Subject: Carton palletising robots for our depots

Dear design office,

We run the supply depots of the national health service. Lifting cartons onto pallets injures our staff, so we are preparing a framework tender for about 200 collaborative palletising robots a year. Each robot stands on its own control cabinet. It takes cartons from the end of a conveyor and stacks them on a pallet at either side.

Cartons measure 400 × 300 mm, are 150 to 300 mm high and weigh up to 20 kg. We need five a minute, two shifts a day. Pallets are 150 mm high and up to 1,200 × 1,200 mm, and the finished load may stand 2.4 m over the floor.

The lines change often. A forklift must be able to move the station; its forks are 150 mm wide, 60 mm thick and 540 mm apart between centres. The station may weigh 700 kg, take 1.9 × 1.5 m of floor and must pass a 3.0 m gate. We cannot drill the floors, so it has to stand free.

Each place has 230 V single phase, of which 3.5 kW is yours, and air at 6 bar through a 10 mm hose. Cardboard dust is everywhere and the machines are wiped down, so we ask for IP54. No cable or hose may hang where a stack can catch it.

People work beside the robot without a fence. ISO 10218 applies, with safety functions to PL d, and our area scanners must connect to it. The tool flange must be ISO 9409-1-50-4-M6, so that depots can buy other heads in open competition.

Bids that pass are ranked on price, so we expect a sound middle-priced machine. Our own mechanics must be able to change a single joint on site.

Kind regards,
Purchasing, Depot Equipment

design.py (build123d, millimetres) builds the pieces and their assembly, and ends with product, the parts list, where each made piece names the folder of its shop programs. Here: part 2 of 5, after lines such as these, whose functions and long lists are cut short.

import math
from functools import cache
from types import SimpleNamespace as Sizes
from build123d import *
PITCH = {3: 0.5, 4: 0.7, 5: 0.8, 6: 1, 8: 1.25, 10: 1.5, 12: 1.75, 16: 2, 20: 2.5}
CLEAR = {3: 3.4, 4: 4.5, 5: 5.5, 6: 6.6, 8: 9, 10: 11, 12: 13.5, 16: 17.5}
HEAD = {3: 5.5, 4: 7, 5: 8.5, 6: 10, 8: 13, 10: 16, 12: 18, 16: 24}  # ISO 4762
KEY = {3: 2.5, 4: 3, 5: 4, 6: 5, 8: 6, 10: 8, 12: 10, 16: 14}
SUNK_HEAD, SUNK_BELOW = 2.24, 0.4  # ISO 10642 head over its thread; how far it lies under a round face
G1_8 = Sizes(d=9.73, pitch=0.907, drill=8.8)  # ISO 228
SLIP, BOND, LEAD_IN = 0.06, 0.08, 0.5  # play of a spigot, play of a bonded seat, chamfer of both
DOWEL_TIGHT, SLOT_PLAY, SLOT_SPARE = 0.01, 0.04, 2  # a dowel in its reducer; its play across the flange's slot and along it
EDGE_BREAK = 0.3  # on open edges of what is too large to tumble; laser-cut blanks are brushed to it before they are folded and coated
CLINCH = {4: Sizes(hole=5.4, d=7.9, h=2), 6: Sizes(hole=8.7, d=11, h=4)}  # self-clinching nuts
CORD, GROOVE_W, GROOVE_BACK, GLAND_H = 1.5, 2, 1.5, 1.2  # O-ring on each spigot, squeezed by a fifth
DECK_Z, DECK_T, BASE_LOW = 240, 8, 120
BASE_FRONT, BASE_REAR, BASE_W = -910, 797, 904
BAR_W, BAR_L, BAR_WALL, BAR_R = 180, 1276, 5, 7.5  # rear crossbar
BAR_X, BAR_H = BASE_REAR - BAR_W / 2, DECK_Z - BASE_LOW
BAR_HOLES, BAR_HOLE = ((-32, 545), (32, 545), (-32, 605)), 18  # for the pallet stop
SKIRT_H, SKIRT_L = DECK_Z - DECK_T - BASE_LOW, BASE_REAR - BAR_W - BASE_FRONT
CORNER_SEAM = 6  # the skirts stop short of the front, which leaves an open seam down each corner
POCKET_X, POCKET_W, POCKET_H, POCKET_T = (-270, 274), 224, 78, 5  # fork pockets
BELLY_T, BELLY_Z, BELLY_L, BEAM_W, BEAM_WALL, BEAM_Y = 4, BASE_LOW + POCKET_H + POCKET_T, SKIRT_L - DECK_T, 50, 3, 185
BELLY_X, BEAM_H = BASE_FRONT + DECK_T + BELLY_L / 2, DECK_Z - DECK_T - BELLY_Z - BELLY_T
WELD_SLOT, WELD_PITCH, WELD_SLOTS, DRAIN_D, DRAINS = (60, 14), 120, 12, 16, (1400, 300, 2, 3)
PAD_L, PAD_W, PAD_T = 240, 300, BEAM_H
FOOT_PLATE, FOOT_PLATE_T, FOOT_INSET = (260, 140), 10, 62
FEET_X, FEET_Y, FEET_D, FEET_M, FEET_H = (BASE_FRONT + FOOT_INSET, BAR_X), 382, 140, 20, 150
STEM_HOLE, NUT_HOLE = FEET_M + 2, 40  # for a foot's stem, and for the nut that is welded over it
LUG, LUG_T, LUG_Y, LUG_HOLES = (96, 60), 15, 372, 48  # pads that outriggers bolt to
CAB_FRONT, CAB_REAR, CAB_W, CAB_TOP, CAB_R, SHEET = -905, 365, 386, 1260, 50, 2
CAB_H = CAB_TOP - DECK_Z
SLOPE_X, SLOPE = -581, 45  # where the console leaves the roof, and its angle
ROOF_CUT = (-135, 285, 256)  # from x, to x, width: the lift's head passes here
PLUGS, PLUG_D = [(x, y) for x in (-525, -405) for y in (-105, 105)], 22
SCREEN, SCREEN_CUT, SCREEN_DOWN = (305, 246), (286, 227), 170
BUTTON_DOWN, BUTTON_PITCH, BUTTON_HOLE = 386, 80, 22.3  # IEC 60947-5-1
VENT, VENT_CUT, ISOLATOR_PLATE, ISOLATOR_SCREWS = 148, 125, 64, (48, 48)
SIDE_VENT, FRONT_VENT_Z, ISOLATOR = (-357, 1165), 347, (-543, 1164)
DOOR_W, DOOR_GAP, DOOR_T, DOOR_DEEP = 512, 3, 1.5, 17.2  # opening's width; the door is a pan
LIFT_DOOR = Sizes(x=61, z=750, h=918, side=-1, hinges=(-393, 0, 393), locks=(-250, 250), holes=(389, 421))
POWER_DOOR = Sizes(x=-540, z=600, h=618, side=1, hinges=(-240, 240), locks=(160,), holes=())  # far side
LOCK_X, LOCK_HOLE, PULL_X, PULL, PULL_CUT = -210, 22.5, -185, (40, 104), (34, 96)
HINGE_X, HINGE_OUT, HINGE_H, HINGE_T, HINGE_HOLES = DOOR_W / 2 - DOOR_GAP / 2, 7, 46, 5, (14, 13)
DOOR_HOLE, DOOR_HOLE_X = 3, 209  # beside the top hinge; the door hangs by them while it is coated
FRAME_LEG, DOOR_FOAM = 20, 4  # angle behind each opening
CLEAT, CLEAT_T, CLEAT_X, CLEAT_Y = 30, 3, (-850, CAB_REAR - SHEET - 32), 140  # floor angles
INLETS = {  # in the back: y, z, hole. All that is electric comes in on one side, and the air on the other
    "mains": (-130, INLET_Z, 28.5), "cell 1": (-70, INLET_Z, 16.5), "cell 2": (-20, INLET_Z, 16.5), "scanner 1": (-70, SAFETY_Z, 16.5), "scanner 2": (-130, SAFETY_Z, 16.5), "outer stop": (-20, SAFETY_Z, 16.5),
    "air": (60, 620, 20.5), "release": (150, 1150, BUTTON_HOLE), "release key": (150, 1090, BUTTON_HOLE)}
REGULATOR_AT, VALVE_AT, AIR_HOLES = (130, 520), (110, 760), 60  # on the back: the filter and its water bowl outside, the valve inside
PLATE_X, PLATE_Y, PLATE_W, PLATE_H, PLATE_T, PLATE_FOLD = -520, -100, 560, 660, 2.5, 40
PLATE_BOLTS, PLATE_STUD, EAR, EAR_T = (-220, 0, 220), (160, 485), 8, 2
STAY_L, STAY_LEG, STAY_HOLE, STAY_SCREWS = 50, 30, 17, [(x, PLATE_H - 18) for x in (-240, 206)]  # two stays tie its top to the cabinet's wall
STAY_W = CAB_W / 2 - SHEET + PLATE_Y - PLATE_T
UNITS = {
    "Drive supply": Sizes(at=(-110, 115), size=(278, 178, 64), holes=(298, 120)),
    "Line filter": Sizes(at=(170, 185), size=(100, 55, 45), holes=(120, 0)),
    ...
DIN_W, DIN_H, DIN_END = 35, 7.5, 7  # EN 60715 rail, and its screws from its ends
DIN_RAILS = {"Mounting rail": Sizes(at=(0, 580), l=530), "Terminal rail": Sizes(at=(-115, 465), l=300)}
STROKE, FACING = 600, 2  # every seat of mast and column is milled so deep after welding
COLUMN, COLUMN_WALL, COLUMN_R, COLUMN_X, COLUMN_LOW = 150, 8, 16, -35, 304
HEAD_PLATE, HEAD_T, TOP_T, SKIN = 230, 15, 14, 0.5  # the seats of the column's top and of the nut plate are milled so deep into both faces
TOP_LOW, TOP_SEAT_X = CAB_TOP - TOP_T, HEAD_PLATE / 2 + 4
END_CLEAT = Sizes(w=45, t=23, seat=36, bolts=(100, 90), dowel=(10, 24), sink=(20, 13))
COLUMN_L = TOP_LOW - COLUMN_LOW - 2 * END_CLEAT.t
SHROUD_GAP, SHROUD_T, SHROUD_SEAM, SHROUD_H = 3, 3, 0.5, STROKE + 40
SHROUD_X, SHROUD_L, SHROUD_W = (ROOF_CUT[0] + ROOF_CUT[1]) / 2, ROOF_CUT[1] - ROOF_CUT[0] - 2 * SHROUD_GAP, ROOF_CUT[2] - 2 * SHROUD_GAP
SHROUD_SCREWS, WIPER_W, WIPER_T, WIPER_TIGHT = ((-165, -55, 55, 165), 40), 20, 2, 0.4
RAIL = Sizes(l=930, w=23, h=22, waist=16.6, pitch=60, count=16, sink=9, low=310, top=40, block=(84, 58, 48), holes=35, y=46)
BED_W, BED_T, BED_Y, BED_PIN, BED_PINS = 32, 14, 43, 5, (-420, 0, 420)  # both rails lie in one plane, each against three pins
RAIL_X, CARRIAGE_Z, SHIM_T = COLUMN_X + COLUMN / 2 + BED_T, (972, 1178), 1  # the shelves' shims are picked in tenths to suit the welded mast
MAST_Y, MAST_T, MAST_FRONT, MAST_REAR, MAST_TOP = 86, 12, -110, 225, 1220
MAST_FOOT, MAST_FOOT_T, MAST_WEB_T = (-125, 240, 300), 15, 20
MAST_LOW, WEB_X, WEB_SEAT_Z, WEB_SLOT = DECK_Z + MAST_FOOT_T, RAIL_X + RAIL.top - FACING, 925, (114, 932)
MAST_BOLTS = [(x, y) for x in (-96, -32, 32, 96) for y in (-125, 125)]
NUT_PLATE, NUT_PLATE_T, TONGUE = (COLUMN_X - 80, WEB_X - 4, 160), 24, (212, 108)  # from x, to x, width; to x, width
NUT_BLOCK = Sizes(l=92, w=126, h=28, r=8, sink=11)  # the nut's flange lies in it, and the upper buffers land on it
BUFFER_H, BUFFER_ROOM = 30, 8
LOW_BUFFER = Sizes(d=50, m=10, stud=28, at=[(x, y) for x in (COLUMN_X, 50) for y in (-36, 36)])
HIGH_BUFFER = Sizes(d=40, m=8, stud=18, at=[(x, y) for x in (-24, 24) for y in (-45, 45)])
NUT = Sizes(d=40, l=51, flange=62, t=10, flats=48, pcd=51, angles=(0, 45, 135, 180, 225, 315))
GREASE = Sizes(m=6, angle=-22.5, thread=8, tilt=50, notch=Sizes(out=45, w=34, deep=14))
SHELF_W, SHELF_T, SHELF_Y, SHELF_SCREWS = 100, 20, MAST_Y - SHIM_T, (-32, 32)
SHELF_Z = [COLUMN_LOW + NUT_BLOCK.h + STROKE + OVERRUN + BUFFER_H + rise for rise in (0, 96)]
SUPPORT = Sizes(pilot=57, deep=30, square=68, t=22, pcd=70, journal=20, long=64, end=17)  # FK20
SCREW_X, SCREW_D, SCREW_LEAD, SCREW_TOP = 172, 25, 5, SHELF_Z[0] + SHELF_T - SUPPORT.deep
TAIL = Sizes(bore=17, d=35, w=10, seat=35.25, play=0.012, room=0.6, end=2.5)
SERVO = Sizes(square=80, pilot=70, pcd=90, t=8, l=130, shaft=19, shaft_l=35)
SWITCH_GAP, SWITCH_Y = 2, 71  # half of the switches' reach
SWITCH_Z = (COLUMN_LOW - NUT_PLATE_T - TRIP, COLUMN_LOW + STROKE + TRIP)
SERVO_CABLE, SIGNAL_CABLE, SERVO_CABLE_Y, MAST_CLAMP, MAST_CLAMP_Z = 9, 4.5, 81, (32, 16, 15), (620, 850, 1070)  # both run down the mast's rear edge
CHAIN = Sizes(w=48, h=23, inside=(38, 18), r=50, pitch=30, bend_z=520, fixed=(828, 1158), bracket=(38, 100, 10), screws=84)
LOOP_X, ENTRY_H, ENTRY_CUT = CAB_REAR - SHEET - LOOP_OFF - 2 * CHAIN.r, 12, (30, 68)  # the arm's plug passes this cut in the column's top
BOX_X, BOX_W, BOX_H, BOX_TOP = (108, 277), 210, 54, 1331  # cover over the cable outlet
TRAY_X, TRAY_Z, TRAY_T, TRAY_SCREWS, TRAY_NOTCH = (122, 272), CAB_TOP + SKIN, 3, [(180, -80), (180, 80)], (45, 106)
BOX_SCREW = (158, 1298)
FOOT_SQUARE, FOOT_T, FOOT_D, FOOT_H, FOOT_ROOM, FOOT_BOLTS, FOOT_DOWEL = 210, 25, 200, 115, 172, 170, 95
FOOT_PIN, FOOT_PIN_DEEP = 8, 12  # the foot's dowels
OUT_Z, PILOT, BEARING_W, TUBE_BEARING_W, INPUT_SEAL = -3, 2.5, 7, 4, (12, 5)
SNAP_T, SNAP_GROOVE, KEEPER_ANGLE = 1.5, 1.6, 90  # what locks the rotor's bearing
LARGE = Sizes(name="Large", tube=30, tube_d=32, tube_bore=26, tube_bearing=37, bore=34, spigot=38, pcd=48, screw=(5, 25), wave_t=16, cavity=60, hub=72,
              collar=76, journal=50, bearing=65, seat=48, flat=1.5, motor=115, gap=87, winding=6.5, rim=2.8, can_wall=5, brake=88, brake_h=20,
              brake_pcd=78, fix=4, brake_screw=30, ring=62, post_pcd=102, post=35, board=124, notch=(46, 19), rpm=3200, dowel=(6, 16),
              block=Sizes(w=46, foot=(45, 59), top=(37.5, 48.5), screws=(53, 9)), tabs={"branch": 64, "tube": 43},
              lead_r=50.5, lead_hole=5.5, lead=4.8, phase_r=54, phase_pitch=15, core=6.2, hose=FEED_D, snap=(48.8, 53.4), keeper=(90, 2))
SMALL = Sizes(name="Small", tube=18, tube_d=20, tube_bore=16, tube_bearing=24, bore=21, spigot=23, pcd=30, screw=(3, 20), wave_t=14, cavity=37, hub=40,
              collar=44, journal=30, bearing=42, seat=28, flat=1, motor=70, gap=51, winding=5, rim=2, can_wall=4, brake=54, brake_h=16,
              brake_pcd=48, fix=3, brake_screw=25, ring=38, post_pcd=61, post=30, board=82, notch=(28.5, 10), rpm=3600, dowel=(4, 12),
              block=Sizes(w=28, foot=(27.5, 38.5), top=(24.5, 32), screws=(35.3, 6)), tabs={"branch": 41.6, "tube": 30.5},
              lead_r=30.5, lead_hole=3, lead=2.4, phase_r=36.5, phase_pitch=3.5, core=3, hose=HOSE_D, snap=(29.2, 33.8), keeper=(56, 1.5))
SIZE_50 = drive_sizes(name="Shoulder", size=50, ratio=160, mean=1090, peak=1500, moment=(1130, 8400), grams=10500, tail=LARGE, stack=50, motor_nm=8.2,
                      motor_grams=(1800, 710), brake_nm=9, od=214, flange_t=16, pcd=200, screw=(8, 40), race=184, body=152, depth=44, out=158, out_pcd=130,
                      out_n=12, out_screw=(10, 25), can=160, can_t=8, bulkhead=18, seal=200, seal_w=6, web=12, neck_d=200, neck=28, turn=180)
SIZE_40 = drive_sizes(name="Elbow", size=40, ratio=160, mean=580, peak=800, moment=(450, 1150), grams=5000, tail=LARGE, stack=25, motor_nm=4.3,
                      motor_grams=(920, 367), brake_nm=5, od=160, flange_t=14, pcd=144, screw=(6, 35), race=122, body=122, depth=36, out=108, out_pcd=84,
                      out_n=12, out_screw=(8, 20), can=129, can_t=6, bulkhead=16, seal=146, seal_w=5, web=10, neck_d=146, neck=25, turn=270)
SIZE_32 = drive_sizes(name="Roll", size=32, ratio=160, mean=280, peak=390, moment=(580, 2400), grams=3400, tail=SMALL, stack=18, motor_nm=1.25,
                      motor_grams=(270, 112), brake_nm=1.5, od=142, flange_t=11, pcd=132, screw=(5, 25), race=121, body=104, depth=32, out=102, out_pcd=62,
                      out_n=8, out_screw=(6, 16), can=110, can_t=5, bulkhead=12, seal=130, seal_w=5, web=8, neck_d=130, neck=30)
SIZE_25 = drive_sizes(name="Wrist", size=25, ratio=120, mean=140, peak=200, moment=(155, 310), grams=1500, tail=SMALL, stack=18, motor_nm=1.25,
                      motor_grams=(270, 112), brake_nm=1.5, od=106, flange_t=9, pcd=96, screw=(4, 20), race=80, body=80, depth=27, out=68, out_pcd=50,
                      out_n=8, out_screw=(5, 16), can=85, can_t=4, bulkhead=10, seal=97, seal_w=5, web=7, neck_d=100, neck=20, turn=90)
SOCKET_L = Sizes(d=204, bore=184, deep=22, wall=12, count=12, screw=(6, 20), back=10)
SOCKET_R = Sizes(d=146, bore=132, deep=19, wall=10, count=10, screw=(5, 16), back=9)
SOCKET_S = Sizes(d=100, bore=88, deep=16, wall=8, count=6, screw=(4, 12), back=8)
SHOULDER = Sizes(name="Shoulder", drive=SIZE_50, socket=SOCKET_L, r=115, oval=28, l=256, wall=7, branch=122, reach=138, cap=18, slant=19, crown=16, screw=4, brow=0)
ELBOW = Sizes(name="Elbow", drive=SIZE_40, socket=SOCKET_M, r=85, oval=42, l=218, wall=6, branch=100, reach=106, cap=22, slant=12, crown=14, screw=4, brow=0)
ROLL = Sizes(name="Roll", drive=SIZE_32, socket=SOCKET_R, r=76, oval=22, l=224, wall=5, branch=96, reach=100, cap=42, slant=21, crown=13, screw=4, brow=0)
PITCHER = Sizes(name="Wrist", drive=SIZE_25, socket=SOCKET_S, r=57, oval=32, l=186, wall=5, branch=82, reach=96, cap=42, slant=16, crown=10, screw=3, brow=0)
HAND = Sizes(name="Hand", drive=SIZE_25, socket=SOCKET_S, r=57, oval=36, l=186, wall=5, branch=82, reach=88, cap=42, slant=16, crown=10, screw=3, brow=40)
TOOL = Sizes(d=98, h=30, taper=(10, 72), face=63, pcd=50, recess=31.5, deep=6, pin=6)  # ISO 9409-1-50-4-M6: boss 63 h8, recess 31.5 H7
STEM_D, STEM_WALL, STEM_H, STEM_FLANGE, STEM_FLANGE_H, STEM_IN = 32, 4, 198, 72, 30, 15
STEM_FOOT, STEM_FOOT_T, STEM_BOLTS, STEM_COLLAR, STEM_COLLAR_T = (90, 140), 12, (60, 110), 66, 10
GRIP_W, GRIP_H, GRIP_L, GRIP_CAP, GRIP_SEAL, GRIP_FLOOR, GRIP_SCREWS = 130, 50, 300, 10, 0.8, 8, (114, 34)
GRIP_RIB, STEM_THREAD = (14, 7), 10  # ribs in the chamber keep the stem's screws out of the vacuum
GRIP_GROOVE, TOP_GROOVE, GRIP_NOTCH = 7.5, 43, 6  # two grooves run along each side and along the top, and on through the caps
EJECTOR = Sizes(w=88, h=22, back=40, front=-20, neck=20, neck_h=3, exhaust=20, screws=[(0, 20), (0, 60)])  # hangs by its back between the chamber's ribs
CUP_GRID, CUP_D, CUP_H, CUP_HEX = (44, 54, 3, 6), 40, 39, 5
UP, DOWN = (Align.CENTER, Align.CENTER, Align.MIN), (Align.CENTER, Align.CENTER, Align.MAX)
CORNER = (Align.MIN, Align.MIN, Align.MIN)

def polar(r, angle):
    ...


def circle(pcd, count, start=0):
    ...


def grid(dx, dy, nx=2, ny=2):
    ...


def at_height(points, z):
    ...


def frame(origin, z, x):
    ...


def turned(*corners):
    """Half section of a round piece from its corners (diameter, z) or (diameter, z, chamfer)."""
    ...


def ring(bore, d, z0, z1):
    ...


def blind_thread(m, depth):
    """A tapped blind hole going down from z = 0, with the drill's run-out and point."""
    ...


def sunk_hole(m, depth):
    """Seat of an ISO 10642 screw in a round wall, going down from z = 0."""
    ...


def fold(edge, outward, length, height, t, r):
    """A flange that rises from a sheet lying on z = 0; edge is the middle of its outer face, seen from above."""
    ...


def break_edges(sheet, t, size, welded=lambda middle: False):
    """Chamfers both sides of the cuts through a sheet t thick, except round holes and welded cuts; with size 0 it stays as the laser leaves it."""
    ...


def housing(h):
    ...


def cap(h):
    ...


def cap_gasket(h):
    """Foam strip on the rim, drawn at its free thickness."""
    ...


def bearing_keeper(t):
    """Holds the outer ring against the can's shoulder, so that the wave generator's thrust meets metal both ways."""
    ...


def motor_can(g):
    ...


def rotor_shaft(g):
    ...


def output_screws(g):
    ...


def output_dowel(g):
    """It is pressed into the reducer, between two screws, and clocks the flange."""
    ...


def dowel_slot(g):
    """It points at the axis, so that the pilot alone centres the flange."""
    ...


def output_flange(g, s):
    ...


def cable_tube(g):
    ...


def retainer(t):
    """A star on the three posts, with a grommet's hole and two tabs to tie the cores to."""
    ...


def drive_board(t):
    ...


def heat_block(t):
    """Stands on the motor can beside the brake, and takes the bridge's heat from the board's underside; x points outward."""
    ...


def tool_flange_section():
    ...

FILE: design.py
def make_tool_flange():
    """Its face mates with ISO 9409-1-50-4-M6."""
    g, down = SIZE_25, lambda p: frame((*p, -TOOL.h), (0, 0, -1), (1, 0, 0))
    with BuildPart() as flange:
        revolve(tool_flange_section(), Axis.Z)
        with Locations(*map(down, output_screws(g))):
            CounterBoreHole(CLEAR[5] / 2, 4.75, TOOL.h + OUT_Z - g.web, TOOL.h + OUT_Z)
        with Locations(*map(down, circle(TOOL.pcd, 4, 45))):
            add(blind_thread(6, 13), mode=Mode.SUBTRACT)
        with Locations(down((TOOL.pcd / 2, 0))):
            Hole(TOOL.pin / 2 + 0.01, 8)
        extrude(dowel_slot(g), -g.web, mode=Mode.SUBTRACT)
    return flange.part


# ================================================================ vacuum head: z = 0 is the tool flange's face
def stem_flange_section():
    bore = STEM_D - 2 * STEM_WALL
    return turned((bore, 4, LEAD_IN), (TOOL.recess - 0.04, 4, LEAD_IN), (TOOL.recess - 0.04, 0), (STEM_FLANGE, 0, LEAD_IN), (STEM_FLANGE, -STEM_FLANGE_H, 2),
                  (STEM_D + 0.2, -STEM_FLANGE_H, LEAD_IN), (STEM_D + 0.2, STEM_IN - STEM_FLANGE_H), (bore, STEM_IN - STEM_FLANGE_H))


def make_stem_flange():
    with BuildPart() as flange:
        revolve(stem_flange_section(), Axis.Z)
        with Locations(*[frame((*p, -STEM_FLANGE_H), (0, 0, -1), (1, 0, 0)) for p in circle(TOOL.pcd, 4, 45)]):
            CounterBoreHole(CLEAR[6] / 2, 5.5, STEM_FLANGE_H - 20, STEM_FLANGE_H)
        with Locations((TOOL.pcd / 2, 0)):  # clocking pin
            Hole(TOOL.pin / 2 - 0.01, 9)
    return flange.part


def make_stem_tube():
    with BuildPart() as tube:
        revolve(ring(STEM_D - 2 * STEM_WALL, STEM_D, 0, STEM_H - STEM_FLANGE_H + STEM_IN - 2), Axis.Z)
    return tube.part


def make_stem_collar():
    """Its holes line up with the stem flange's screws, and let a driver through to them."""
    with BuildPart() as disc:
        with BuildSketch():
            Circle(STEM_COLLAR / 2)
            Circle(STEM_D / 2 + 0.15, mode=Mode.SUBTRACT)
            with PolarLocations(TOOL.pcd / 2, 4, 45):
                Circle(CLEAR[6] / 2, mode=Mode.SUBTRACT)
        extrude(amount=STEM_COLLAR_T)
    return disc.part


def make_stem_foot():
    with BuildPart() as plate:
        with BuildSketch():
            RectangleRounded(*STEM_FOOT, 10)
            Circle(STEM_D / 2 + 0.15, mode=Mode.SUBTRACT)  # the tube's end is its pilot
            with Locations(*grid(*STEM_BOLTS)):
                Circle(CLEAR[6] / 2, mode=Mode.SUBTRACT)
            with PolarLocations(TOOL.pcd / 2, 4, 45):
                Circle(3, mode=Mode.SUBTRACT)
        extrude(amount=STEM_FOOT_T)
    return plate.part


def gripper_outline():
    """Section of the extruded body about its middle: outside with two grooves in each side and in the top, and the vacuum chamber with its two ribs."""
    w, h, floor = GRIP_W / 2, GRIP_H / 2, GRIP_H / 2 - GRIP_FLOOR
    outside = [(w, GRIP_GROOVE - 2.5), (w - 1.5, GRIP_GROOVE - 1.5), (w - 1.5, GRIP_GROOVE + 1.5), (w, GRIP_GROOVE + 2.5), (w, h - 2), (w - 2, h),
               (TOP_GROOVE + 2.5, h), (TOP_GROOVE + 1.5, h - 1.5), (TOP_GROOVE - 1.5, h - 1.5), (TOP_GROOVE - 2.5, h)]
    inside = [(w - 5, 8), (w - 7, 10), (w - 13, 10), (w - 15, 12), (w - 15, floor - 1), (w - 16, floor)]
    whole = lambda q: q + [(-x, y) for x, y in q[::-1]] + [(-x, -y) for x, y in q] + [(x, -y) for x, y in q[::-1]]
    x, (wide, deep), chamber = STEM_BOLTS[0] / 2, GRIP_RIB, whole(inside)
    rib = [(x + wide / 2 + 1, floor), (x + wide / 2, floor - deep), (x - wide / 2, floor - deep), (x - wide / 2 - 1, floor)]
    return whole(outside), chamber[:len(inside)] + rib + [(-u, v) for u, v in rib[::-1]] + chamber[len(inside):]


def gripper_end_holes():
    return [frame((x, side * GRIP_L / 2, z), (0, side, 0), (1, 0, 0)) for side in (-1, 1) for x, z in grid(*GRIP_SCREWS)]


def make_gripper_body():
    outside, chamber = gripper_outline()
    with BuildPart() as body:
        with BuildSketch(Plane.XZ):
            Polygon(*outside, align=None)
            Polygon(*chamber, align=None, mode=Mode.SUBTRACT)
        extrude(amount=GRIP_L / 2, both=True)
        with Locations(*at_height(grid(*CUP_GRID), -GRIP_H / 2)):
            Cylinder(G1_8.d / 2, GRIP_H / 2, align=UP, mode=Mode.SUBTRACT)
        with Locations((0, 0, GRIP_H / 2)):
            Hole(EJECTOR.neck / 2, GRIP_H / 2)
            with Locations(*EJECTOR.screws):
                add(sunk_hole(4, GRIP_FLOOR + 1), mode=Mode.SUBTRACT)
            with Locations(*grid(*STEM_BOLTS)):
                add(blind_thread(6, STEM_THREAD), mode=Mode.SUBTRACT)
        with Locations(*gripper_end_holes()):
            add(blind_thread(5, 14), mode=Mode.SUBTRACT)
    return body.part


def cap_notches():
    return grid(GRIP_W + 2, 2 * GRIP_GROOVE) + [(side * TOP_GROOVE, GRIP_H / 2 + 1) for side in (-1, 1)]


EXHAUST_Z = GRIP_H / 2 - GRIP_FLOOR - GRIP_RIB[1] - EJECTOR.h / 2


def gripper_cap(exhaust=0):
    with BuildPart() as plate:
        with BuildSketch():
            RectangleRounded(GRIP_W + 2, GRIP_H + 2, 5)
        extrude(amount=GRIP_CAP)
        chamfer(plate.edges().group_by(Axis.Z)[-1], 1)
        with Locations(*at_height(grid(*GRIP_SCREWS), GRIP_CAP)):
            CounterBoreHole(CLEAR[5] / 2, 4.75, 5.2)
        with Locations(*cap_notches()):
            Hole(GRIP_NOTCH / 2)
        if exhaust:
            with Locations((0, EXHAUST_Z)):
                Hole(exhaust / 2)
    return plate.part


def make_gripper_cap():
    return gripper_cap()


def make_exhaust_cap():  # on the far end, where the ejector's silencer comes through
    return gripper_cap(EJECTOR.exhaust)


def make_gripper_gasket():  # drawn at its free thickness
    with BuildPart() as gasket:
        with BuildSketch():
            RectangleRounded(GRIP_W, GRIP_H, 4)
            RectangleRounded(GRIP_W - 32, GRIP_H - 2 * GRIP_FLOOR, 3, mode=Mode.SUBTRACT)
            with Locations(*grid(*GRIP_SCREWS)):
                Circle(CLEAR[5] / 2, mode=Mode.SUBTRACT)
        extrude(amount=1)
    return gasket.part


# ================================================================ one function for each piece of the joints
def make_shoulder_housing():
    return housing(SHOULDER)


def make_shoulder_cap():
    return cap(SHOULDER)


def make_shoulder_gasket():
    return cap_gasket(SHOULDER)


def make_elbow_housing():
    return housing(ELBOW)


def make_elbow_cap():
    return cap(ELBOW)


def make_elbow_gasket():
    return cap_gasket(ELBOW)


def make_roll_housing():
    return housing(ROLL)


def make_roll_cap():
    return cap(ROLL)


def make_roll_gasket():
    return cap_gasket(ROLL)


def make_wrist_housing():
    return housing(PITCHER)


def make_wrist_cap():
    return cap(PITCHER)


def make_wrist_gasket():
    return cap_gasket(PITCHER)


def make_hand_housing():
    return housing(HAND)


def make_hand_cap():
    return cap(HAND)


def make_hand_gasket():
    return cap_gasket(HAND)


def make_shoulder_motor_can():
    return motor_can(SIZE_50)


def make_shoulder_cable_tube():
    return cable_tube(SIZE_50)


def make_shoulder_rotor_shaft():
    return rotor_shaft(SIZE_50)


def make_elbow_motor_can():
    return motor_can(SIZE_40)


def make_elbow_cable_tube():
    return cable_tube(SIZE_40)


def make_elbow_rotor_shaft():
    return rotor_shaft(SIZE_40)


def make_roll_motor_can():
    return motor_can(SIZE_32)


def make_roll_cable_tube():
    return cable_tube(SIZE_32)


def make_wrist_motor_can():
    return motor_can(SIZE_25)


def make_wrist_cable_tube():
    return cable_tube(SIZE_25)


def make_wrist_rotor_shaft():
    return rotor_shaft(SIZE_25)


def make_shoulder_output_flange():
    return output_flange(SIZE_50, SOCKET_L)


def make_elbow_output_flange():
    return output_flange(SIZE_40, SOCKET_R)


def make_wrist_output_flange():
    return output_flange(SIZE_25, SOCKET_S)


def make_large_bearing_keeper():
    return bearing_keeper(LARGE)


def make_small_bearing_keeper():
    return bearing_keeper(SMALL)


def make_large_retainer():
    return retainer(LARGE)


def make_large_heat_block():
    return heat_block(LARGE)


def make_small_heat_block():
    return heat_block(SMALL)


def make_large_drive_board():
    return drive_board(LARGE)


def make_small_retainer():
    return retainer(SMALL)


def make_small_drive_board():
    return drive_board(SMALL)


# ================================================================ base
def deck_threads():
    cleats = [(x + CLEAT / 2 + 2, y) for x in CLEAT_X for y in (-CLEAT_Y, CLEAT_Y)]
    return cleats + [(PLATE_X + x, PLATE_Y - PLATE_FOLD / 2 - 2) for x in PLATE_BOLTS]


def make_deck(edge=EDGE_BREAK):
    with BuildPart() as deck:
        with BuildSketch():
            with Locations((BASE_FRONT, 0)):
                Rectangle(SKIRT_L, BASE_W, align=(Align.MIN, Align.CENTER))
            with Locations(*MAST_BOLTS):
                Circle(CLEAR[16] / 2, mode=Mode.SUBTRACT)
            with Locations(*deck_threads()):
                Circle(4, mode=Mode.SUBTRACT)
            with Locations(*LOW_BUFFER.at):
                Circle(CLEAR[LOW_BUFFER.m] / 2, mode=Mode.SUBTRACT)
        extrude(amount=DECK_T)
        break_edges(deck, DECK_T, edge)
    return deck.part


def make_side_skirt(edge=EDGE_BREAK):
    with BuildPart() as skirt:
        with BuildSketch() as outline:
            with Locations((BASE_FRONT + CORNER_SEAM, 0)):
                Rectangle(SKIRT_L - CORNER_SEAM, SKIRT_H, align=(Align.MIN, Align.MIN))
            with Locations(*[(x, 0) for x in POCKET_X]):
                RectangleRounded(POCKET_W, 2 * POCKET_H, POCKET_T, mode=Mode.SUBTRACT)
        extrude(amount=DECK_T)
        break_edges(skirt, DECK_T, edge)
    return skirt.part


def make_cross_plate(edge=EDGE_BREAK):
    with BuildPart() as plate:
        Box(BASE_W - 2 * DECK_T, SKIRT_H, DECK_T, align=(Align.CENTER, Align.MIN, Align.MIN))
        break_edges(plate, DECK_T, edge)
    return plate.part


def make_fork_channel(edge=EDGE_BREAK):
    half, length = POCKET_W / 2 + POCKET_T, BASE_W - 2 * DECK_T
    with BuildPart() as channel:
        Box(POCKET_W - 2 * POCKET_T, length, POCKET_T, align=UP)
        for side in (-1, 1):
            add(fold((side * half, 0), (side, 0), length, POCKET_H + POCKET_T, POCKET_T, POCKET_T))
        break_edges(channel, POCKET_T, edge)
    return channel.part


def make_belly_plate(edge=EDGE_BREAK):
    """Welded to beams and pad through its slots, which are ground flush."""
    with BuildPart() as plate:
        with BuildSketch():
            Rectangle(BELLY_L, BASE_W - 2 * DECK_T)
            with Locations(*grid(WELD_PITCH, 2 * BEAM_Y, WELD_SLOTS), *[(x - BELLY_X, y) for x, y in grid(WELD_PITCH, PAD_W / 2)]):
                SlotOverall(*WELD_SLOT, mode=Mode.SUBTRACT)
            with GridLocations(*DRAINS):
                Circle(DRAIN_D / 2, mode=Mode.SUBTRACT)
        extrude(amount=BELLY_T)
        break_edges(plate, BELLY_T, edge)
    return plate.part


def make_deck_beam():
    with BuildPart() as beam:
        with BuildSketch(Plane.YZ):
            RectangleRounded(BEAM_W, BEAM_H, 2 * BEAM_WALL)
            RectangleRounded(BEAM_W - 2 * BEAM_WALL, BEAM_H - 2 * BEAM_WALL, BEAM_WALL, mode=Mode.SUBTRACT)
        extrude(amount=BELLY_L / 2, both=True)
    return beam.part


def make_mast_pad():
    with BuildPart() as pad:
        with BuildSketch():
            RectangleRounded(PAD_L, PAD_W, 10)
            with Locations(*MAST_BOLTS):
                Circle(8, mode=Mode.SUBTRACT)
            with Locations(*LOW_BUFFER.at):
                Circle(LOW_BUFFER.m / 2, mode=Mode.SUBTRACT)
        extrude(amount=PAD_T)
    return pad.part


def make_crossbar():
    with BuildPart() as bar:
        with BuildSketch(Plane.XZ):
            RectangleRounded(BAR_W, BAR_H, BAR_R)
            RectangleRounded(BAR_W - 2 * BAR_WALL, BAR_H - 2 * BAR_WALL, BAR_R - BAR_WALL, mode=Mode.SUBTRACT)
        extrude(amount=BAR_L / 2 - BAR_WALL, both=True)
        with Locations(*[(x, side * y, BAR_H / 2) for x, y in BAR_HOLES for side in (-1, 1)]):
            CounterSinkHole(BAR_HOLE / 2, BAR_HOLE / 2 + EDGE_BREAK, BAR_WALL, 90)
        with Locations((0, FEET_Y, -BAR_H / 2), (0, -FEET_Y, -BAR_H / 2)):  # the feet's nuts stand here
            Cylinder(NUT_HOLE / 2, BAR_WALL, align=UP, mode=Mode.SUBTRACT)
    return bar.part


def make_crossbar_end():
    with BuildPart() as plate:
        with BuildSketch():
            RectangleRounded(BAR_W, BAR_H, BAR_R)
        extrude(amount=BAR_WALL)
    return plate.part


def foot_plate(before):
    with BuildPart() as plate:
        with BuildSketch():
            with Locations((FOOT_PLATE[0] / 2 - before, 0)):
                RectangleRounded(*FOOT_PLATE, 5)
            Circle(STEM_HOLE / 2, mode=Mode.SUBTRACT)
        extrude(amount=FOOT_PLATE_T)
    return plate.part


def make_foot_plate():
    return foot_plate(FOOT_INSET)


def make_outrigger_pad():
    with BuildPart() as pad:
        with BuildSketch():
            RectangleRounded(*LUG, 10)
            with Locations((-LUG_HOLES / 2, 10), (LUG_HOLES / 2, 10)):
                Circle(5, mode=Mode.SUBTRACT)
        extrude(amount=LUG_T)
    return pad.part


# ================================================================ cabinet: x and y as in the product, z = 0 on the deck
def console(down, y=0):
    """A place on the console's face, so far down its slope."""
    dx, dz = polar(down, 180 + SLOPE)
    return frame((SLOPE_X + dx, y, CAB_H + dz), (-math.sin(math.radians(SLOPE)), 0, math.cos(math.radians(SLOPE))), (0, -1, 0))


def button_places():
    return [console(BUTTON_DOWN, (1.5 - k) * BUTTON_PITCH) for k in range(4)]


def on_side(x, z):
    return frame((x, -CAB_W / 2, z - DECK_Z), (0, -1, 0), (1, 0, 0))


def on_front(z):
    return frame((CAB_FRONT, 0, z - DECK_Z), (-1, 0, 0), (0, -1, 0))


def on_back(y, z):
    return frame((CAB_REAR, y, z - DECK_Z), (1, 0, 0), (0, 1, 0))


def doorway(d):
    """A door's middle on the outside of the wall: x toward its hinges, y up, z into the cabinet."""
    return frame((d.x, d.side * CAB_W / 2, d.z - DECK_Z), (0, -d.side, 0), (d.side, 0, 0))


def hinge_holes(d, side):
    return [(HINGE_X + side * HINGE_HOLES[0], y + k * HINGE_HOLES[1]) for y in d.hinges for k in (-1, 1)]


def roof_underside():
    return Plane(console(0)).offset(-SHEET)


def under_roof(x):
    """Height of the console's underside."""
    return CAB_H + (x - SLOPE_X) * math.tan(math.radians(SLOPE)) - SHEET / math.cos(math.radians(SLOPE))


def make_cabinet_wall(edge=EDGE_BREAK):
    """Both sides and the front in one sheet; its upper edge is cut square to the sheet all round."""
    x, y = CAB_FRONT + CAB_R, CAB_W / 2 - CAB_R
    knee = SLOPE_X + SHEET * math.tan(math.radians(SLOPE / 2))
    with BuildPart() as rounds:
        with Locations((x, y)):
            Cylinder(CAB_R, CAB_H, arc_size=90, rotation=(0, 0, 90), align=CORNER)
        split(bisect_by=roof_underside(), keep=Keep.BOTTOM)
    with BuildPart() as wall:
        with BuildSketch(Plane.XZ.offset(-CAB_W / 2)) as side:
            Polygon((x, 0), (CAB_REAR, 0), (CAB_REAR, CAB_H - SHEET), (knee, CAB_H - SHEET), (x, under_roof(x)), align=None)
            fillet(side.vertices().group_by(Axis.Y)[-1].sort_by(Axis.X)[0], SHEET)
        extrude(amount=SHEET)
        thicken(rounds.faces().filter_by(GeomType.CYLINDER)[0], -SHEET)
        mirror(about=Plane.XZ)
        with Locations((CAB_FRONT, -y)):
            Box(SHEET, 2 * y, under_roof(CAB_FRONT), align=CORNER)
        with Locations(on_side(*SIDE_VENT), on_front(FRONT_VENT_Z)):
            Box(VENT_CUT, VENT_CUT, SHEET, align=DOWN, mode=Mode.SUBTRACT)
        with Locations(on_side(*ISOLATOR)):
            Hole(BUTTON_HOLE / 2, SHEET)
            with Locations(*grid(*ISOLATOR_SCREWS)):
                Hole(CLEAR[4] / 2, SHEET)
        for d in (LIFT_DOOR, POWER_DOOR):
            with BuildSketch(Plane(doorway(d))):
                RectangleRounded(DOOR_W, d.h, 1)
                with Locations(*hinge_holes(d, 1)):
                    Circle(CLINCH[4].hole / 2)
            extrude(amount=SHEET, mode=Mode.SUBTRACT)
        break_edges(wall, SHEET, edge, welded=lambda middle: middle.Z > min(under_roof(middle.X), CAB_H) - 2 * SHEET)
    return wall.part

def make_cabinet_roof(edge=EDGE_BREAK):
    """Roof and console in one sheet."""
    half, stretch, turn = CAB_W / 2, 1 / math.cos(math.radians(SLOPE)), math.tan(math.radians(SLOPE / 2))
    start, length = 2 * SHEET * turn, (SLOPE_X - CAB_FRONT) * stretch + SHEET * math.tan(math.radians(SLOPE))
    with BuildPart() as roof:
        with BuildSketch(roof_underside()):
            with Locations((0, -start)):
                Rectangle(CAB_W, length - start - CAB_R * stretch, align=(Align.CENTER, Align.MAX))
                Rectangle(CAB_W - 2 * CAB_R, length - start, align=(Align.CENTER, Align.MAX))
            with Locations(*[(side * (half - CAB_R), CAB_R * stretch - length) for side in (-1, 1)]):
                Ellipse(CAB_R, CAB_R * stretch)
        extrude(amount=SHEET)
        with BuildSketch(Plane.YZ.offset(SLOPE_X + start)) as section:
            with Locations((0, CAB_H)):
                Rectangle(CAB_W, SHEET, align=(Align.CENTER, Align.MAX))
        extrude(amount=CAB_REAR - SLOPE_X - start)
        revolve(section.sketch, Axis((SLOPE_X + start, 0, CAB_H - 2 * SHEET), (0, -1, 0)), SLOPE)
        with BuildSketch(Plane.XY.offset(CAB_H)):
            with Locations((SHROUD_X, 0)):
                RectangleRounded(ROOF_CUT[1] - ROOF_CUT[0], ROOF_CUT[2], 5)
            with Locations(*PLUGS):
                Circle(PLUG_D / 2)
        extrude(amount=-SHEET, mode=Mode.SUBTRACT)
        with Locations(console(SCREEN_DOWN)):
            Box(*SCREEN_CUT, SHEET, align=DOWN, mode=Mode.SUBTRACT)
        with Locations(*button_places()):
            Hole(BUTTON_HOLE / 2, SHEET)
        break_edges(roof, SHEET, edge)
    return roof.part


def air_screws():
    return [(y, z + k * AIR_HOLES / 2) for y, z in (REGULATOR_AT, VALVE_AT) for k in (-1, 1)]


def chain_screws():
    return [(y, CHAIN.fixed[1] + ENTRY_H / 2) for _, y in grid(0, CHAIN.screws)]


def make_cabinet_back():
    with BuildPart() as back:
        with BuildSketch():
            Rectangle(CAB_W - 2 * SHEET, CAB_H - SHEET, align=(Align.CENTER, Align.MIN))
            for y, z, d in INLETS.values():
                with Locations((y, z - DECK_Z)):
                    Circle(d / 2, mode=Mode.SUBTRACT)
            with Locations(*[(y, z - DECK_Z) for y, z in air_screws() + chain_screws()]):
                Circle(CLEAR[5] / 2, mode=Mode.SUBTRACT)
        extrude(amount=SHEET)
    return back.part


def make_roof_wiper():
    """Under the roof; its inner edge sweeps the lift's shroud, and is drawn free."""
    with BuildPart() as wiper:
        with BuildSketch():
            RectangleRounded(SHROUD_L + 2 * WIPER_W, SHROUD_W + 2 * WIPER_W, 10)
            RectangleRounded(SHROUD_L - 2 * WIPER_TIGHT, SHROUD_W - 2 * WIPER_TIGHT, 2 * SHROUD_T - WIPER_TIGHT, mode=Mode.SUBTRACT)
        extrude(amount=WIPER_T)
    return wiper.part


def make_floor_cleat():
    with BuildPart() as cleat:
        with BuildSketch(Plane.YZ):
            Polygon((0, 0), (CLEAT, 0), (CLEAT, CLEAT_T), (CLEAT_T, CLEAT_T), (CLEAT_T, CLEAT), (0, CLEAT), align=None)
        extrude(amount=CAB_W / 2 - SHEET, both=True)
        with Locations(*[(x, CLEAT / 2 + 2) for x in (-CLEAT_Y, CLEAT_Y)]):
            Hole(CLEAR[8] / 2)
    return cleat.part


def frame_angle(opening):  # mitred at both ends
    half = opening / 2 + SHEET
    with BuildPart() as angle:
        with BuildSketch(Plane.YZ):
            Polygon((0, 0), (FRAME_LEG, 0), (FRAME_LEG, SHEET), (SHEET, SHEET), (SHEET, FRAME_LEG), (0, FRAME_LEG), align=None)
        extrude(amount=half, both=True)
        with BuildSketch():
            Polygon((-half, 0), (half, 0), (half - FRAME_LEG, FRAME_LEG), (FRAME_LEG - half, FRAME_LEG), align=None)
        extrude(amount=FRAME_LEG, mode=Mode.INTERSECT)
    return angle.part


def make_frame_rail():
    return frame_angle(DOOR_W)


def make_tall_frame_post():
    return frame_angle(LIFT_DOOR.h)


def make_short_frame_post():
    return frame_angle(POWER_DOOR.h)


def door(d):
    w, h, bend = DOOR_W - 2 * DOOR_GAP, d.h - 2 * DOOR_GAP, 2 * DOOR_T
    with BuildPart() as pan:
        with BuildSketch():
            Rectangle(w - 2 * bend, h - 2 * bend)
            with Locations(*hinge_holes(d, -1)):
                Circle(CLINCH[4].hole / 2, mode=Mode.SUBTRACT)
            with Locations(*[(LOCK_X, y) for y in d.locks]):
                Circle(LOCK_HOLE / 2, mode=Mode.SUBTRACT)
            with Locations((PULL_X, 0)):
                Rectangle(*PULL_CUT, mode=Mode.SUBTRACT)
            for y in d.holes:
                with Locations((DOOR_HOLE_X, y)):
                    Circle(DOOR_HOLE / 2, mode=Mode.SUBTRACT)
        extrude(amount=DOOR_T)
        for side in (-1, 1):
            add(fold((side * w / 2, 0), (side, 0), h - 2 * bend, DOOR_DEEP, DOOR_T, DOOR_T))
            add(fold((0, side * h / 2), (0, side), w - 2 * bend, DOOR_DEEP, DOOR_T, DOOR_T))
    return pan.part


def make_lift_door():
    return door(LIFT_DOOR)


def make_power_door():
    return door(POWER_DOOR)


def door_gasket(d):  # drawn at its free thickness
    with BuildPart() as gasket:
        with BuildSketch():
            RectangleRounded(DOOR_W - 1, d.h - 1, 2)
            RectangleRounded(DOOR_W - 25, d.h - 25, 2, mode=Mode.SUBTRACT)
        extrude(amount=DOOR_FOAM)
    return gasket.part


def make_lift_door_gasket():
    return door_gasket(LIFT_DOOR)


def make_power_door_gasket():
    return door_gasket(POWER_DOOR)


def unit_screws(u):
    return [(u.at[0] + x, u.at[1] + y) for x, y in grid(*u.holes)]


def rail_screws(rail):
    return [(rail.at[0] + x, rail.at[1]) for x, _ in grid(rail.l - 2 * DIN_END, 0)]


def plate_nuts():
    return [p for u in UNITS.values() for p in unit_screws(u)] + [p for rail in DIN_RAILS.values() for p in rail_screws(rail)]


def make_plate_stay():
    """A channel lying on its web: one leg is welded to the wall, and the backplate is screwed to the other."""
    with BuildPart() as stay:
        Box(STAY_W - 4 * PLATE_T, STAY_L, PLATE_T, align=UP)
        for side in (-1, 1):
            add(fold((side * STAY_W / 2, 0), (side, 0), STAY_L, STAY_LEG, PLATE_T, PLATE_T))
        with Locations(frame((STAY_W / 2, 0, STAY_HOLE), (1, 0, 0), (0, 1, 0))):
            Hole(CLINCH[6].hole / 2, PLATE_T)
    return stay.part


def make_backplate():
    """Lies on its face, x along the cabinet, y up from the deck; foot and edges fold away from the switchgear."""
    bend = 2 * PLATE_T
    with BuildPart() as plate:
        with BuildSketch():
            with Locations((0, bend)):
                Rectangle(PLATE_W - 2 * bend, PLATE_H - bend, align=(Align.CENTER, Align.MIN))
            with Locations(*plate_nuts()):
                Circle(CLINCH[4].hole / 2, mode=Mode.SUBTRACT)
            with Locations(PLATE_STUD, *STAY_SCREWS):  # earth stud, and the stays' screws
                Circle(CLEAR[6] / 2, mode=Mode.SUBTRACT)
        extrude(amount=PLATE_T)
        add(fold((0, 0), (0, -1), PLATE_W - 2 * bend, PLATE_FOLD, PLATE_T, PLATE_T))
        for side in (-1, 1):
            add(fold((side * PLATE_W / 2, (PLATE_H + bend) / 2), (side, 0), PLATE_H - bend, PLATE_FOLD, PLATE_T, PLATE_T))
        with Locations(*[frame((x, 0, PLATE_FOLD / 2 + 2), (0, -1, 0), (1, 0, 0)) for x in PLATE_BOLTS]):
            Hole(CLEAR[8] / 2, PLATE_T)
    return plate.part


# ================================================================ lift
def make_mast_foot():
    with BuildPart() as plate:
        with BuildSketch():
            with Locations(((MAST_FOOT[0] + MAST_FOOT[1]) / 2, 0)):
                RectangleRounded(MAST_FOOT[1] - MAST_FOOT[0], MAST_FOOT[2], 10)
            with Locations(*MAST_BOLTS):
                Circle(CLEAR[16] / 2, mode=Mode.SUBTRACT)
            with Locations((SCREW_X, 0)):
                Circle(TAIL.seat / 2, mode=Mode.SUBTRACT)
            for x, y in LOW_BUFFER.at[1::2]:  # the buffers stand on the deck, with room to bulge
                with Locations((x, 0)):
                    SlotCenterToCenter(2 * y, LOW_BUFFER.d + 2 * BUFFER_ROOM, rotation=90, mode=Mode.SUBTRACT)
        extrude(amount=MAST_FOOT_T)
    return plate.part


def carriage_screws():
    return [(side * RAIL.y + y, z + dz) for side in (-1, 1) for z in CARRIAGE_Z for y, dz in grid(RAIL.holes, RAIL.holes)]


def make_shelf_shim():
    with BuildPart() as shim:
        with BuildSketch():
            RectangleRounded(SHELF_W, SHELF_T, 2)
            with Locations(*[(x, 0) for x in SHELF_SCREWS]):
                Circle(CLEAR[8] / 2, mode=Mode.SUBTRACT)
        extrude(amount=SHIM_T)
    return shim.part


def shelf_screws():
    return [(SCREW_X + x, z + SHELF_T / 2) for z in SHELF_Z for x in SHELF_SCREWS]


def mast_clamp_holes():
    return [frame((MAST_REAR, z, MAST_T / 2), (1, 0, 0), (0, 0, 1)) for z in MAST_CLAMP_Z]


def make_mast_side():
    """x as in the product, y is the height over the floor. It stays behind the carriages' seat, so that a face mill can run out."""
    front = WEB_X + 2 * FACING
    with BuildPart() as side:
        with BuildSketch() as outline:
            Polygon((MAST_FRONT, MAST_LOW), (MAST_REAR, MAST_LOW), (MAST_REAR, SHELF_Z[1] + 2 * SHELF_T), (150, MAST_TOP), (front, MAST_TOP),
                    (front, WEB_SEAT_Z - 25), (MAST_FRONT, MAST_LOW + 75), align=None)
            fillet(outline.vertices().filter_by(lambda v: MAST_LOW < v.Y < MAST_TOP), 20)
            with Locations((SCREW_X - 7, 400)):  # window to the nut's grease nipple
                RectangleRounded(60, 140, 29, mode=Mode.SUBTRACT)
            with Locations(*shelf_screws()):
                Circle(CLEAR[8] / 2, mode=Mode.SUBTRACT)
        extrude(amount=MAST_T)
        with Locations(*mast_clamp_holes()):
            add(blind_thread(5, 12), mode=Mode.SUBTRACT)
    return side.part


def web_outline():
    with BuildSketch() as outline:
        with Locations((0, MAST_LOW)):
            Rectangle(2 * MAST_Y, MAST_TOP - MAST_LOW, align=(Align.CENTER, Align.MIN))
        with Locations((0, WEB_SLOT[1])):  # the nut plate's tongue runs here
            RectangleRounded(WEB_SLOT[0], WEB_SLOT[1], 6, align=(Align.CENTER, Align.MAX), mode=Mode.SUBTRACT)
    return outline.sketch


def make_mast_web():
    """Lies on the face toward the column. One milled seat carries all four carriages."""
    with BuildPart() as web:
        extrude(web_outline(), MAST_WEB_T)
        with Locations((0, WEB_SEAT_Z)):
            Box(2 * MAST_Y, MAST_TOP, FACING, align=(Align.CENTER, Align.MIN, Align.MIN), mode=Mode.SUBTRACT)
        with Locations(*carriage_screws()):
            Hole(CLEAR[6] / 2)
        with Locations(*[(SWITCH_Y, z) for z in SWITCH_Z]):
            Hole(6)
    return web.part


def make_column():
    with BuildPart() as column:
        with BuildSketch():
            RectangleRounded(COLUMN, COLUMN, COLUMN_R)
            RectangleRounded(COLUMN - 2 * COLUMN_WALL, COLUMN - 2 * COLUMN_WALL, COLUMN_R - COLUMN_WALL, mode=Mode.SUBTRACT)
        extrude(amount=COLUMN_L)
    return column.part


def cleat_holes(apart=0):
    """In a plate on the column's end: the two dowels, or the four bolts that stand so far apart."""
    return [(COLUMN_X + x, y) for x, y in grid(END_CLEAT.bolts[0], apart)]


def make_column_cleat():
    """The origin lies on the tube's end, in its axis; the top is the faced seat."""
    c = END_CLEAT
    with BuildPart() as cleat:
        with Locations((COLUMN / 2, 0)):
            Box(c.w, COLUMN, c.t, align=(Align.MAX, Align.CENTER, Align.MIN))
        with Locations((COLUMN / 2 - c.seat, 0, c.t - 1)):  # the cutter's end runs free here
            Box(c.w, COLUMN, c.t, align=(Align.MAX, Align.CENTER, Align.MIN), mode=Mode.SUBTRACT)
        with Locations((c.bolts[0] / 2, 0)):
            Hole(c.dowel[0] / 2 - 0.01)
            with GridLocations(0, c.bolts[1], 1, 2):
                Hole(6)
    return cleat.part


def rail_holes():
    return [RAIL.l / 2 + x for x, _ in grid(RAIL.pitch, 0, RAIL.count)]


def bed_threads():
    return [(x - RAIL.l / 2, RAIL.y - BED_Y) for x in rail_holes()]


def bed_pins():
    return [(x, RAIL.y - BED_Y - (RAIL.w + BED_PIN) / 2) for x in BED_PINS]


def make_rail_bed():
    """A flat bar on the column's back; both are milled, drilled and ground together after welding."""
    with BuildPart() as bed:
        Box(RAIL.l, BED_W, BED_T, align=UP)
        with Locations(*at_height(bed_threads(), BED_T)):
            add(blind_thread(6, 9), mode=Mode.SUBTRACT)
        with Locations(*at_height(bed_pins(), BED_T)):
            Hole(BED_PIN / 2 - 0.01, 9)
    return bed.part


def shroud_screws():
    """One half's screws, in the edge of the column's top, which is their z = 0; the other half's stand opposite."""
    along, across = SHROUD_SCREWS
    return ([frame((x, -SHROUD_W / 2, 0), (0, -1, 0), (1, 0, 0)) for x in along]
            + [frame((side * SHROUD_L / 2, -across, 0), (side, 0, 0), (0, 1, 0)) for side in (-1, 1)])


def top_edge_holes():
    return [Pos(SHROUD_X, 0, TOP_T / 2) * Rot(0, 0, turn) * at * Pos(0, 0, -SHROUD_T) for turn in (0, 180) for at in shroud_screws()]


def top_outline():
    with BuildSketch() as outline:
        with Locations((SHROUD_X, 0)):
            RectangleRounded(SHROUD_L - 2 * SHROUD_T, SHROUD_W - 2 * SHROUD_T, SHROUD_T + 1)
        with Locations((LOOP_X, 0)):
            RectangleRounded(*ENTRY_CUT, 3, mode=Mode.SUBTRACT)
    return outline.sketch


def make_column_top():
    with BuildPart() as plate:
        with BuildSketch(Plane.XY.offset(-SKIN)):
            add(top_outline())
        extrude(amount=TOP_T + 2 * SKIN)
        chamfer(plate.faces().sort_by(Axis.Z)[-1].outer_wire().edges(), SKIN + EDGE_BREAK)
        with Locations((TOP_SEAT_X, 0, -SKIN), (TOP_SEAT_X, 0, TOP_T)):
            Box(SHROUD_L, SHROUD_W, SKIN, align=(Align.MAX, Align.CENTER, Align.MIN), mode=Mode.SUBTRACT)
        with Locations(*cleat_holes(END_CLEAT.bolts[1])):
            Hole(CLEAR[12] / 2)
        with Locations(*cleat_holes()):
            Hole(END_CLEAT.dowel[0] / 2 + 0.01)
        with GridLocations(FOOT_BOLTS, FOOT_BOLTS, 2, 2):
            Hole(6)
        with Locations((0, FOOT_DOWEL), (0, -FOOT_DOWEL)):
            Hole(FOOT_PIN / 2 - 0.01)
        with Locations(*TRAY_SCREWS):
            Hole(3)
        with Locations((LOOP_X, 0)), GridLocations(0, CHAIN.screws, 1, 2):
            Hole(CLEAR[5] / 2)
        with Locations(*top_edge_holes()):
            add(blind_thread(4, 11), mode=Mode.SUBTRACT)
    return plate.part


SHROUD_SHEET = frame((0, -SHROUD_W / 2, TOP_T / 2 - SHROUD_H / 2), (0, 1, 0), (1, 0, 0))


def shroud_holes():
    return [SHROUD_SHEET.inverse() * at for at in shroud_screws()]


def make_shroud(edge=EDGE_BREAK):
    """One of two halves, lying on its outer face."""
    with BuildPart() as half:
        Box(SHROUD_L - 4 * SHROUD_T, SHROUD_H, SHROUD_T, align=UP)
        for side in (-1, 1):
            add(fold((side * SHROUD_L / 2, 0), (side, 0), SHROUD_H, (SHROUD_W - SHROUD_SEAM) / 2, SHROUD_T, SHROUD_T))
        with Locations(*shroud_holes()):
            add(sunk_hole(4, SHROUD_T + 1), mode=Mode.SUBTRACT)
        break_edges(half, SHROUD_T, edge)
    return half.part


def make_head_plate():
    with BuildPart() as plate:
        with BuildSketch():
            RectangleRounded(HEAD_PLATE, HEAD_PLATE, 8)
            with GridLocations(FOOT_BOLTS, FOOT_BOLTS, 2, 2):
                Circle(CLEAR[12] / 2, mode=Mode.SUBTRACT)
            with Locations((0, FOOT_DOWEL), (0, -FOOT_DOWEL)):
                Circle(4.1, mode=Mode.SUBTRACT)
            with Locations(*cleat_holes(END_CLEAT.bolts[1])):  # room for the heads of the top's bolts
                Circle(END_CLEAT.sink[0] / 2, mode=Mode.SUBTRACT)
        extrude(amount=HEAD_T)
    return plate.part


def nut_screws(centre=0):
    return [(centre + x, y) for x, y in (polar(NUT.pcd / 2, a) for a in NUT.angles)]


def nut_plate_outline():
    with BuildSketch() as outline:
        with Locations((NUT_PLATE[0], 0)):
            Rectangle(NUT_PLATE[1] - NUT_PLATE[0], NUT_PLATE[2], align=(Align.MIN, Align.CENTER))
            Rectangle(TONGUE[0] - NUT_PLATE[0], TONGUE[1], align=(Align.MIN, Align.CENTER))
        fillet(outline.vertices(), 3)
        with Locations((SCREW_X, 0)):
            Circle(NUT.d / 2 + 0.5, mode=Mode.SUBTRACT)
    return outline.sketch


def make_nut_plate():
    with BuildPart() as plate:
        extrude(nut_plate_outline(), NUT_PLATE_T)
        with Locations(*[frame(p, (0, 0, -1), (1, 0, 0)) for p in cleat_holes(END_CLEAT.bolts[1])]):
            CounterBoreHole(CLEAR[12] / 2, END_CLEAT.sink[0] / 2, END_CLEAT.sink[1])
        with Locations(*cleat_holes()):
            Hole(END_CLEAT.dowel[0] / 2 + 0.01)
        with Locations(*nut_screws(SCREW_X)):
            Hole(3)
    return plate.part


def make_nut_block():
    b = NUT_BLOCK
    with BuildPart() as block:
        with BuildSketch():
            RectangleRounded(b.l, b.w, b.r)
        extrude(amount=b.h)
        with Locations((0, 0, b.h)):
            CounterBoreHole(NUT.d / 2 + 0.5, NUT.flange / 2 + 0.5, b.sink)
            Cone(NUT.flange / 2 + 0.5, NUT.flange / 2 + 0.5 + LEAD_IN, LEAD_IN, align=DOWN, mode=Mode.SUBTRACT)
        with Locations(*nut_screws()):
            Hole(CLEAR[6] / 2)
        with BuildSketch(Plane.XY.offset(b.h)):
            with Locations(Rot(0, 0, GREASE.angle) * Pos(GREASE.notch.out + b.l / 2, 0)):
                SlotCenterToCenter(b.l, GREASE.notch.w)
        extrude(amount=-GREASE.notch.deep, mode=Mode.SUBTRACT)
    return block.part


def shelf_end_holes():
    return [frame((x, side * SHELF_Y, SHELF_T / 2), (0, side, 0), (1, 0, 0)) for side in (-1, 1) for x in SHELF_SCREWS]


def shelf(bore, pcd, m, buffers=()):
    with BuildPart() as plate:
        Box(SHELF_W, 2 * SHELF_Y, SHELF_T, align=UP)
        Hole(bore / 2)
        with Locations((0, 0, SHELF_T)):
            Cone(bore / 2, bore / 2 + LEAD_IN, LEAD_IN, align=DOWN, mode=Mode.SUBTRACT)
        with Locations(*circle(pcd, 4, 45)):
            Hole(m / 2)
        if buffers:
            with Locations(*buffers):
                Hole(HIGH_BUFFER.m / 2)
        with Locations(*shelf_end_holes()):
            add(blind_thread(8, 20), mode=Mode.SUBTRACT)
    return plate.part


def make_bearing_shelf():
    return shelf(SUPPORT.pilot, SUPPORT.pcd, 6, HIGH_BUFFER.at)


def make_motor_shelf():
    return shelf(SERVO.pilot, SERVO.pcd, 5)


def make_cable_tray():
    """Stands on the column's top, round the cable entry; its sides carry the cover."""
    (x0, x1), half = TRAY_X, BOX_W / 2 - SHEET - 0.2
    with BuildPart() as tray:
        with BuildSketch():
            with Locations((x0, 0)):
                Rectangle(x1 - x0, 2 * half - 4 * TRAY_T, align=(Align.MIN, Align.CENTER))
            with Locations((x1, 0)):
                RectangleRounded(2 * TRAY_NOTCH[0], TRAY_NOTCH[1], 5, mode=Mode.SUBTRACT)
            with Locations(*TRAY_SCREWS):
                Circle(CLEAR[6] / 2, mode=Mode.SUBTRACT)
        extrude(amount=TRAY_T)
        for side in (-1, 1):
            add(fold(((x0 + x1) / 2, side * half), (0, side), x1 - x0, BOX_TOP - 2 * SHEET - TRAY_Z, TRAY_T, TRAY_T))
            with Locations(frame((BOX_SCREW[0], side * half, BOX_SCREW[1] - TRAY_Z), (0, side, 0), (1, 0, 0))):
                Hole(CLINCH[6].hole / 2, TRAY_T)
    return tray.part


def make_cable_cover():
    """The low box behind the arm's foot, lying on its top."""
    (x0, x1), bend = BOX_X, 2 * SHEET
    with BuildPart() as cover:
        with Locations((x0, 0)):
            Box(x1 - x0 - bend, BOX_W - 2 * bend, SHEET, align=(Align.MIN, Align.CENTER, Align.MIN))
        add(fold((x1, 0), (1, 0), BOX_W - 2 * bend, BOX_H, SHEET, SHEET))
        for side in (-1, 1):
            add(fold(((x0 + x1 - bend) / 2, side * BOX_W / 2), (0, side), x1 - x0 - bend, BOX_H, SHEET, SHEET))
            with Locations(frame((BOX_SCREW[0], side * BOX_W / 2, BOX_TOP - BOX_SCREW[1]), (0, side, 0), (1, 0, 0))):
                Hole(CLEAR[6] / 2, SHEET)
    return cover.part


# ================================================================ bought parts
def hexagon(across, z=0):
    with BuildSketch(Plane.XY.offset(z)) as outline:
        RegularPolygon(across / 2, 6, major_radius=False)
    return outline.sketch


def round_part(*corners):
    with BuildPart() as part:
        revolve(turned(*corners), Axis.Z)
    return part.part


def sleeve(bore, d, z0, z1):
    return round_part((bore, z0), (d, z0), (d, z1), (bore, z1))


def screw(kind, m, length):
    """ISO 4762 cap, ISO 7380 button or ISO 10642 countersunk screw."""
    head, top, key = {"ISO4762": ([(HEAD[m], 0), (HEAD[m], m, 0.08 * m)], m, KEY[m]),
                      "ISO7380": ([(1.9 * m, 0), (1.9 * m, 0.1 * m), (1.5 * m, 0.38 * m), (0.8 * m, 0.55 * m)], 0.55 * m, 0.62 * m),
                      "ISO10642": ([(SUNK_HEAD * m, 0)], 0, 0.62 * m)}[kind]
    neck = -0.62 * m if kind == "ISO10642" else 0
    with BuildPart() as part:
        revolve(turned((0, -length), (m, -length, 0.1 * m), (m, neck), *head, (0, top)), Axis.Z)
        extrude(hexagon(key, top), -0.4 * m, mode=Mode.SUBTRACT)
    return part.part


def nut(m, across, z0, z1):
    with BuildPart() as part:
        extrude(hexagon(across, z0), z1 - z0)
        Hole(m / 2)
    return part.part


def standoff(m, length):
    with BuildPart() as post:
        extrude(hexagon(HEAD[m]), length)
        Cylinder(m / 2, 2 * m, align=DOWN)
        with Locations((0, 0, length)):
            Hole(m / 2, 2 * m + 3)
    return post.part


def clinch_nut(m):
    c = CLINCH[m]
    return round_part((m, -0.9), (c.hole, -0.9), (c.hole, 0), (c.d, 0), (c.d, c.h), (m, c.h))


def o_ring(bore):
    with BuildPart() as cord:
        Torus((bore + CORD) / 2, CORD / 2)
    return cord.part


def make_ring_lug():
    with BuildPart() as lug:
        with BuildSketch():
            Circle(5.5)
            Rectangle(18, 5, align=(Align.MIN, Align.CENTER))
            Circle(3.2, mode=Mode.SUBTRACT)
        extrude(amount=0.8)
        with BuildSketch(Plane.YZ.offset(10)):
            with Locations((0, 3)):
                Circle(2.8)
                Circle(1.8, mode=Mode.SUBTRACT)
        extrude(amount=8)
    return lug.part


def dowel(d, length):
    return round_part((0, 0), (d, 0, 0.1 * d), (d, length, 0.1 * d), (0, length))


def thread(male, d, start, end, pitch=None):
    return {"male": male, "d": d, "pitch": pitch or PITCH[d], "from": list(start), "to": list(end)}


def tapped(d, points, z0, z1):
    return [thread(False, d, (*p, z0), (*p, z1)) for p in points]


def axial(male, d, z0, z1, pitch=None):
    return [thread(male, d, (0, 0, z0), (0, 0, z1), pitch)]


# ---------------------------------------------------------------- in the joints
def spline_d(g):
    return round(g.size * 2.54)


def output_thread(g):
    return g.out_screw[1] - g.web + 2


def reducer_case(g):
    """Circular spline with the outer ring of the crossed roller bearing; teeth, rollers and the input's bearing are left out."""
    front, step, wall, seat = OUT_Z + PILOT + 1, OUT_Z + output_thread(g) + 6.4, g.back_z - INPUT_SEAL[1], g.tail.collar + INPUT_SEAL[0]
    with BuildPart() as case:
        revolve(turned((g.out + 0.9, front), (g.race, front, 0.8), (g.race, g.flange_z), (g.od, g.flange_z, LEAD_IN), (g.od, g.can_z), (g.body - 0.03, g.can_z),
                       (g.body - 0.03, g.back_z, 0.8), (seat, g.back_z), (seat, wall), (spline_d(g) + 0.9, wall), (spline_d(g) + 0.9, step), (g.out + 0.9, step)), Axis.Z)
        with Locations(*at_height(circle(g.pcd, 12, 15), g.flange_z)):
            Cylinder(CLEAR[g.screw[0]] / 2, g.flange_t, align=UP, mode=Mode.SUBTRACT)
    return case.part


def reducer_output(g):
    """Inner ring of the output bearing with the flexible spline's cup."""
    step, d, rim, (pin, length) = OUT_Z + output_thread(g) + 6, spline_d(g), g.back_z - INPUT_SEAL[1] - 0.5, g.tail.dowel
    with BuildPart() as cup:
        revolve(turned((g.tail.cavity, OUT_Z), (g.out, OUT_Z, LEAD_IN), (g.out, step), (d, step), (d, rim), (d - 2, rim), (d - 2, step), (g.tail.cavity, step)), Axis.Z)
        with Locations(*at_height(output_screws(g), OUT_Z)):
            Cylinder(g.out_screw[0] / 2, output_thread(g), align=UP, mode=Mode.SUBTRACT)
        with Locations(output_dowel(g)):
            Cylinder((pin - DOWEL_TIGHT) / 2, length / 2 + 1, align=UP, mode=Mode.SUBTRACT)
    return cup.part


def wave_generator(g):
    t, top, rim = g.tail, g.back_z + 2, g.back_z - INPUT_SEAL[1] - 0.5
    with BuildPart() as plug:
        revolve(turned((t.spigot, top - t.wave_t), (spline_d(g) - 2.6, top - t.wave_t), (spline_d(g) - 2.6, rim), (t.collar, rim), (t.collar, top, LEAD_IN), (t.spigot, top)), Axis.Z)
        with Locations(*at_height(circle(t.pcd, 6), top)):
            Hole(CLEAR[t.screw[0]] / 2)
    return plug.part


def stator(g):
    t = g.tail
    with BuildPart() as stack:
        revolve(ring(t.gap, t.motor, 0, g.stack), Axis.Z)
        with PolarLocations(t.gap / 2, 12):
            Box(2.4, 1.2, g.stack, align=UP, mode=Mode.SUBTRACT)
    return stack.part


def windings(g):
    t = g.tail
    inner, outer = t.gap + 2.6, t.motor - 2 * t.rim
    with BuildPart() as coils:
        revolve(turned((inner, 0), (outer, 0), (outer, -t.winding, 1.5), (inner, -t.winding, 1.5)), Axis.Z)
        mirror(about=Plane.XY.offset(g.stack / 2))
    return coils.part


def snap_ring(t):
    with BuildPart() as clip:
        revolve(ring(*t.snap, 0, SNAP_T), Axis.Z)
        with Locations((-t.journal / 2, 0)):
            Box(10, 3, SNAP_T, align=UP, mode=Mode.SUBTRACT)
    return clip.part
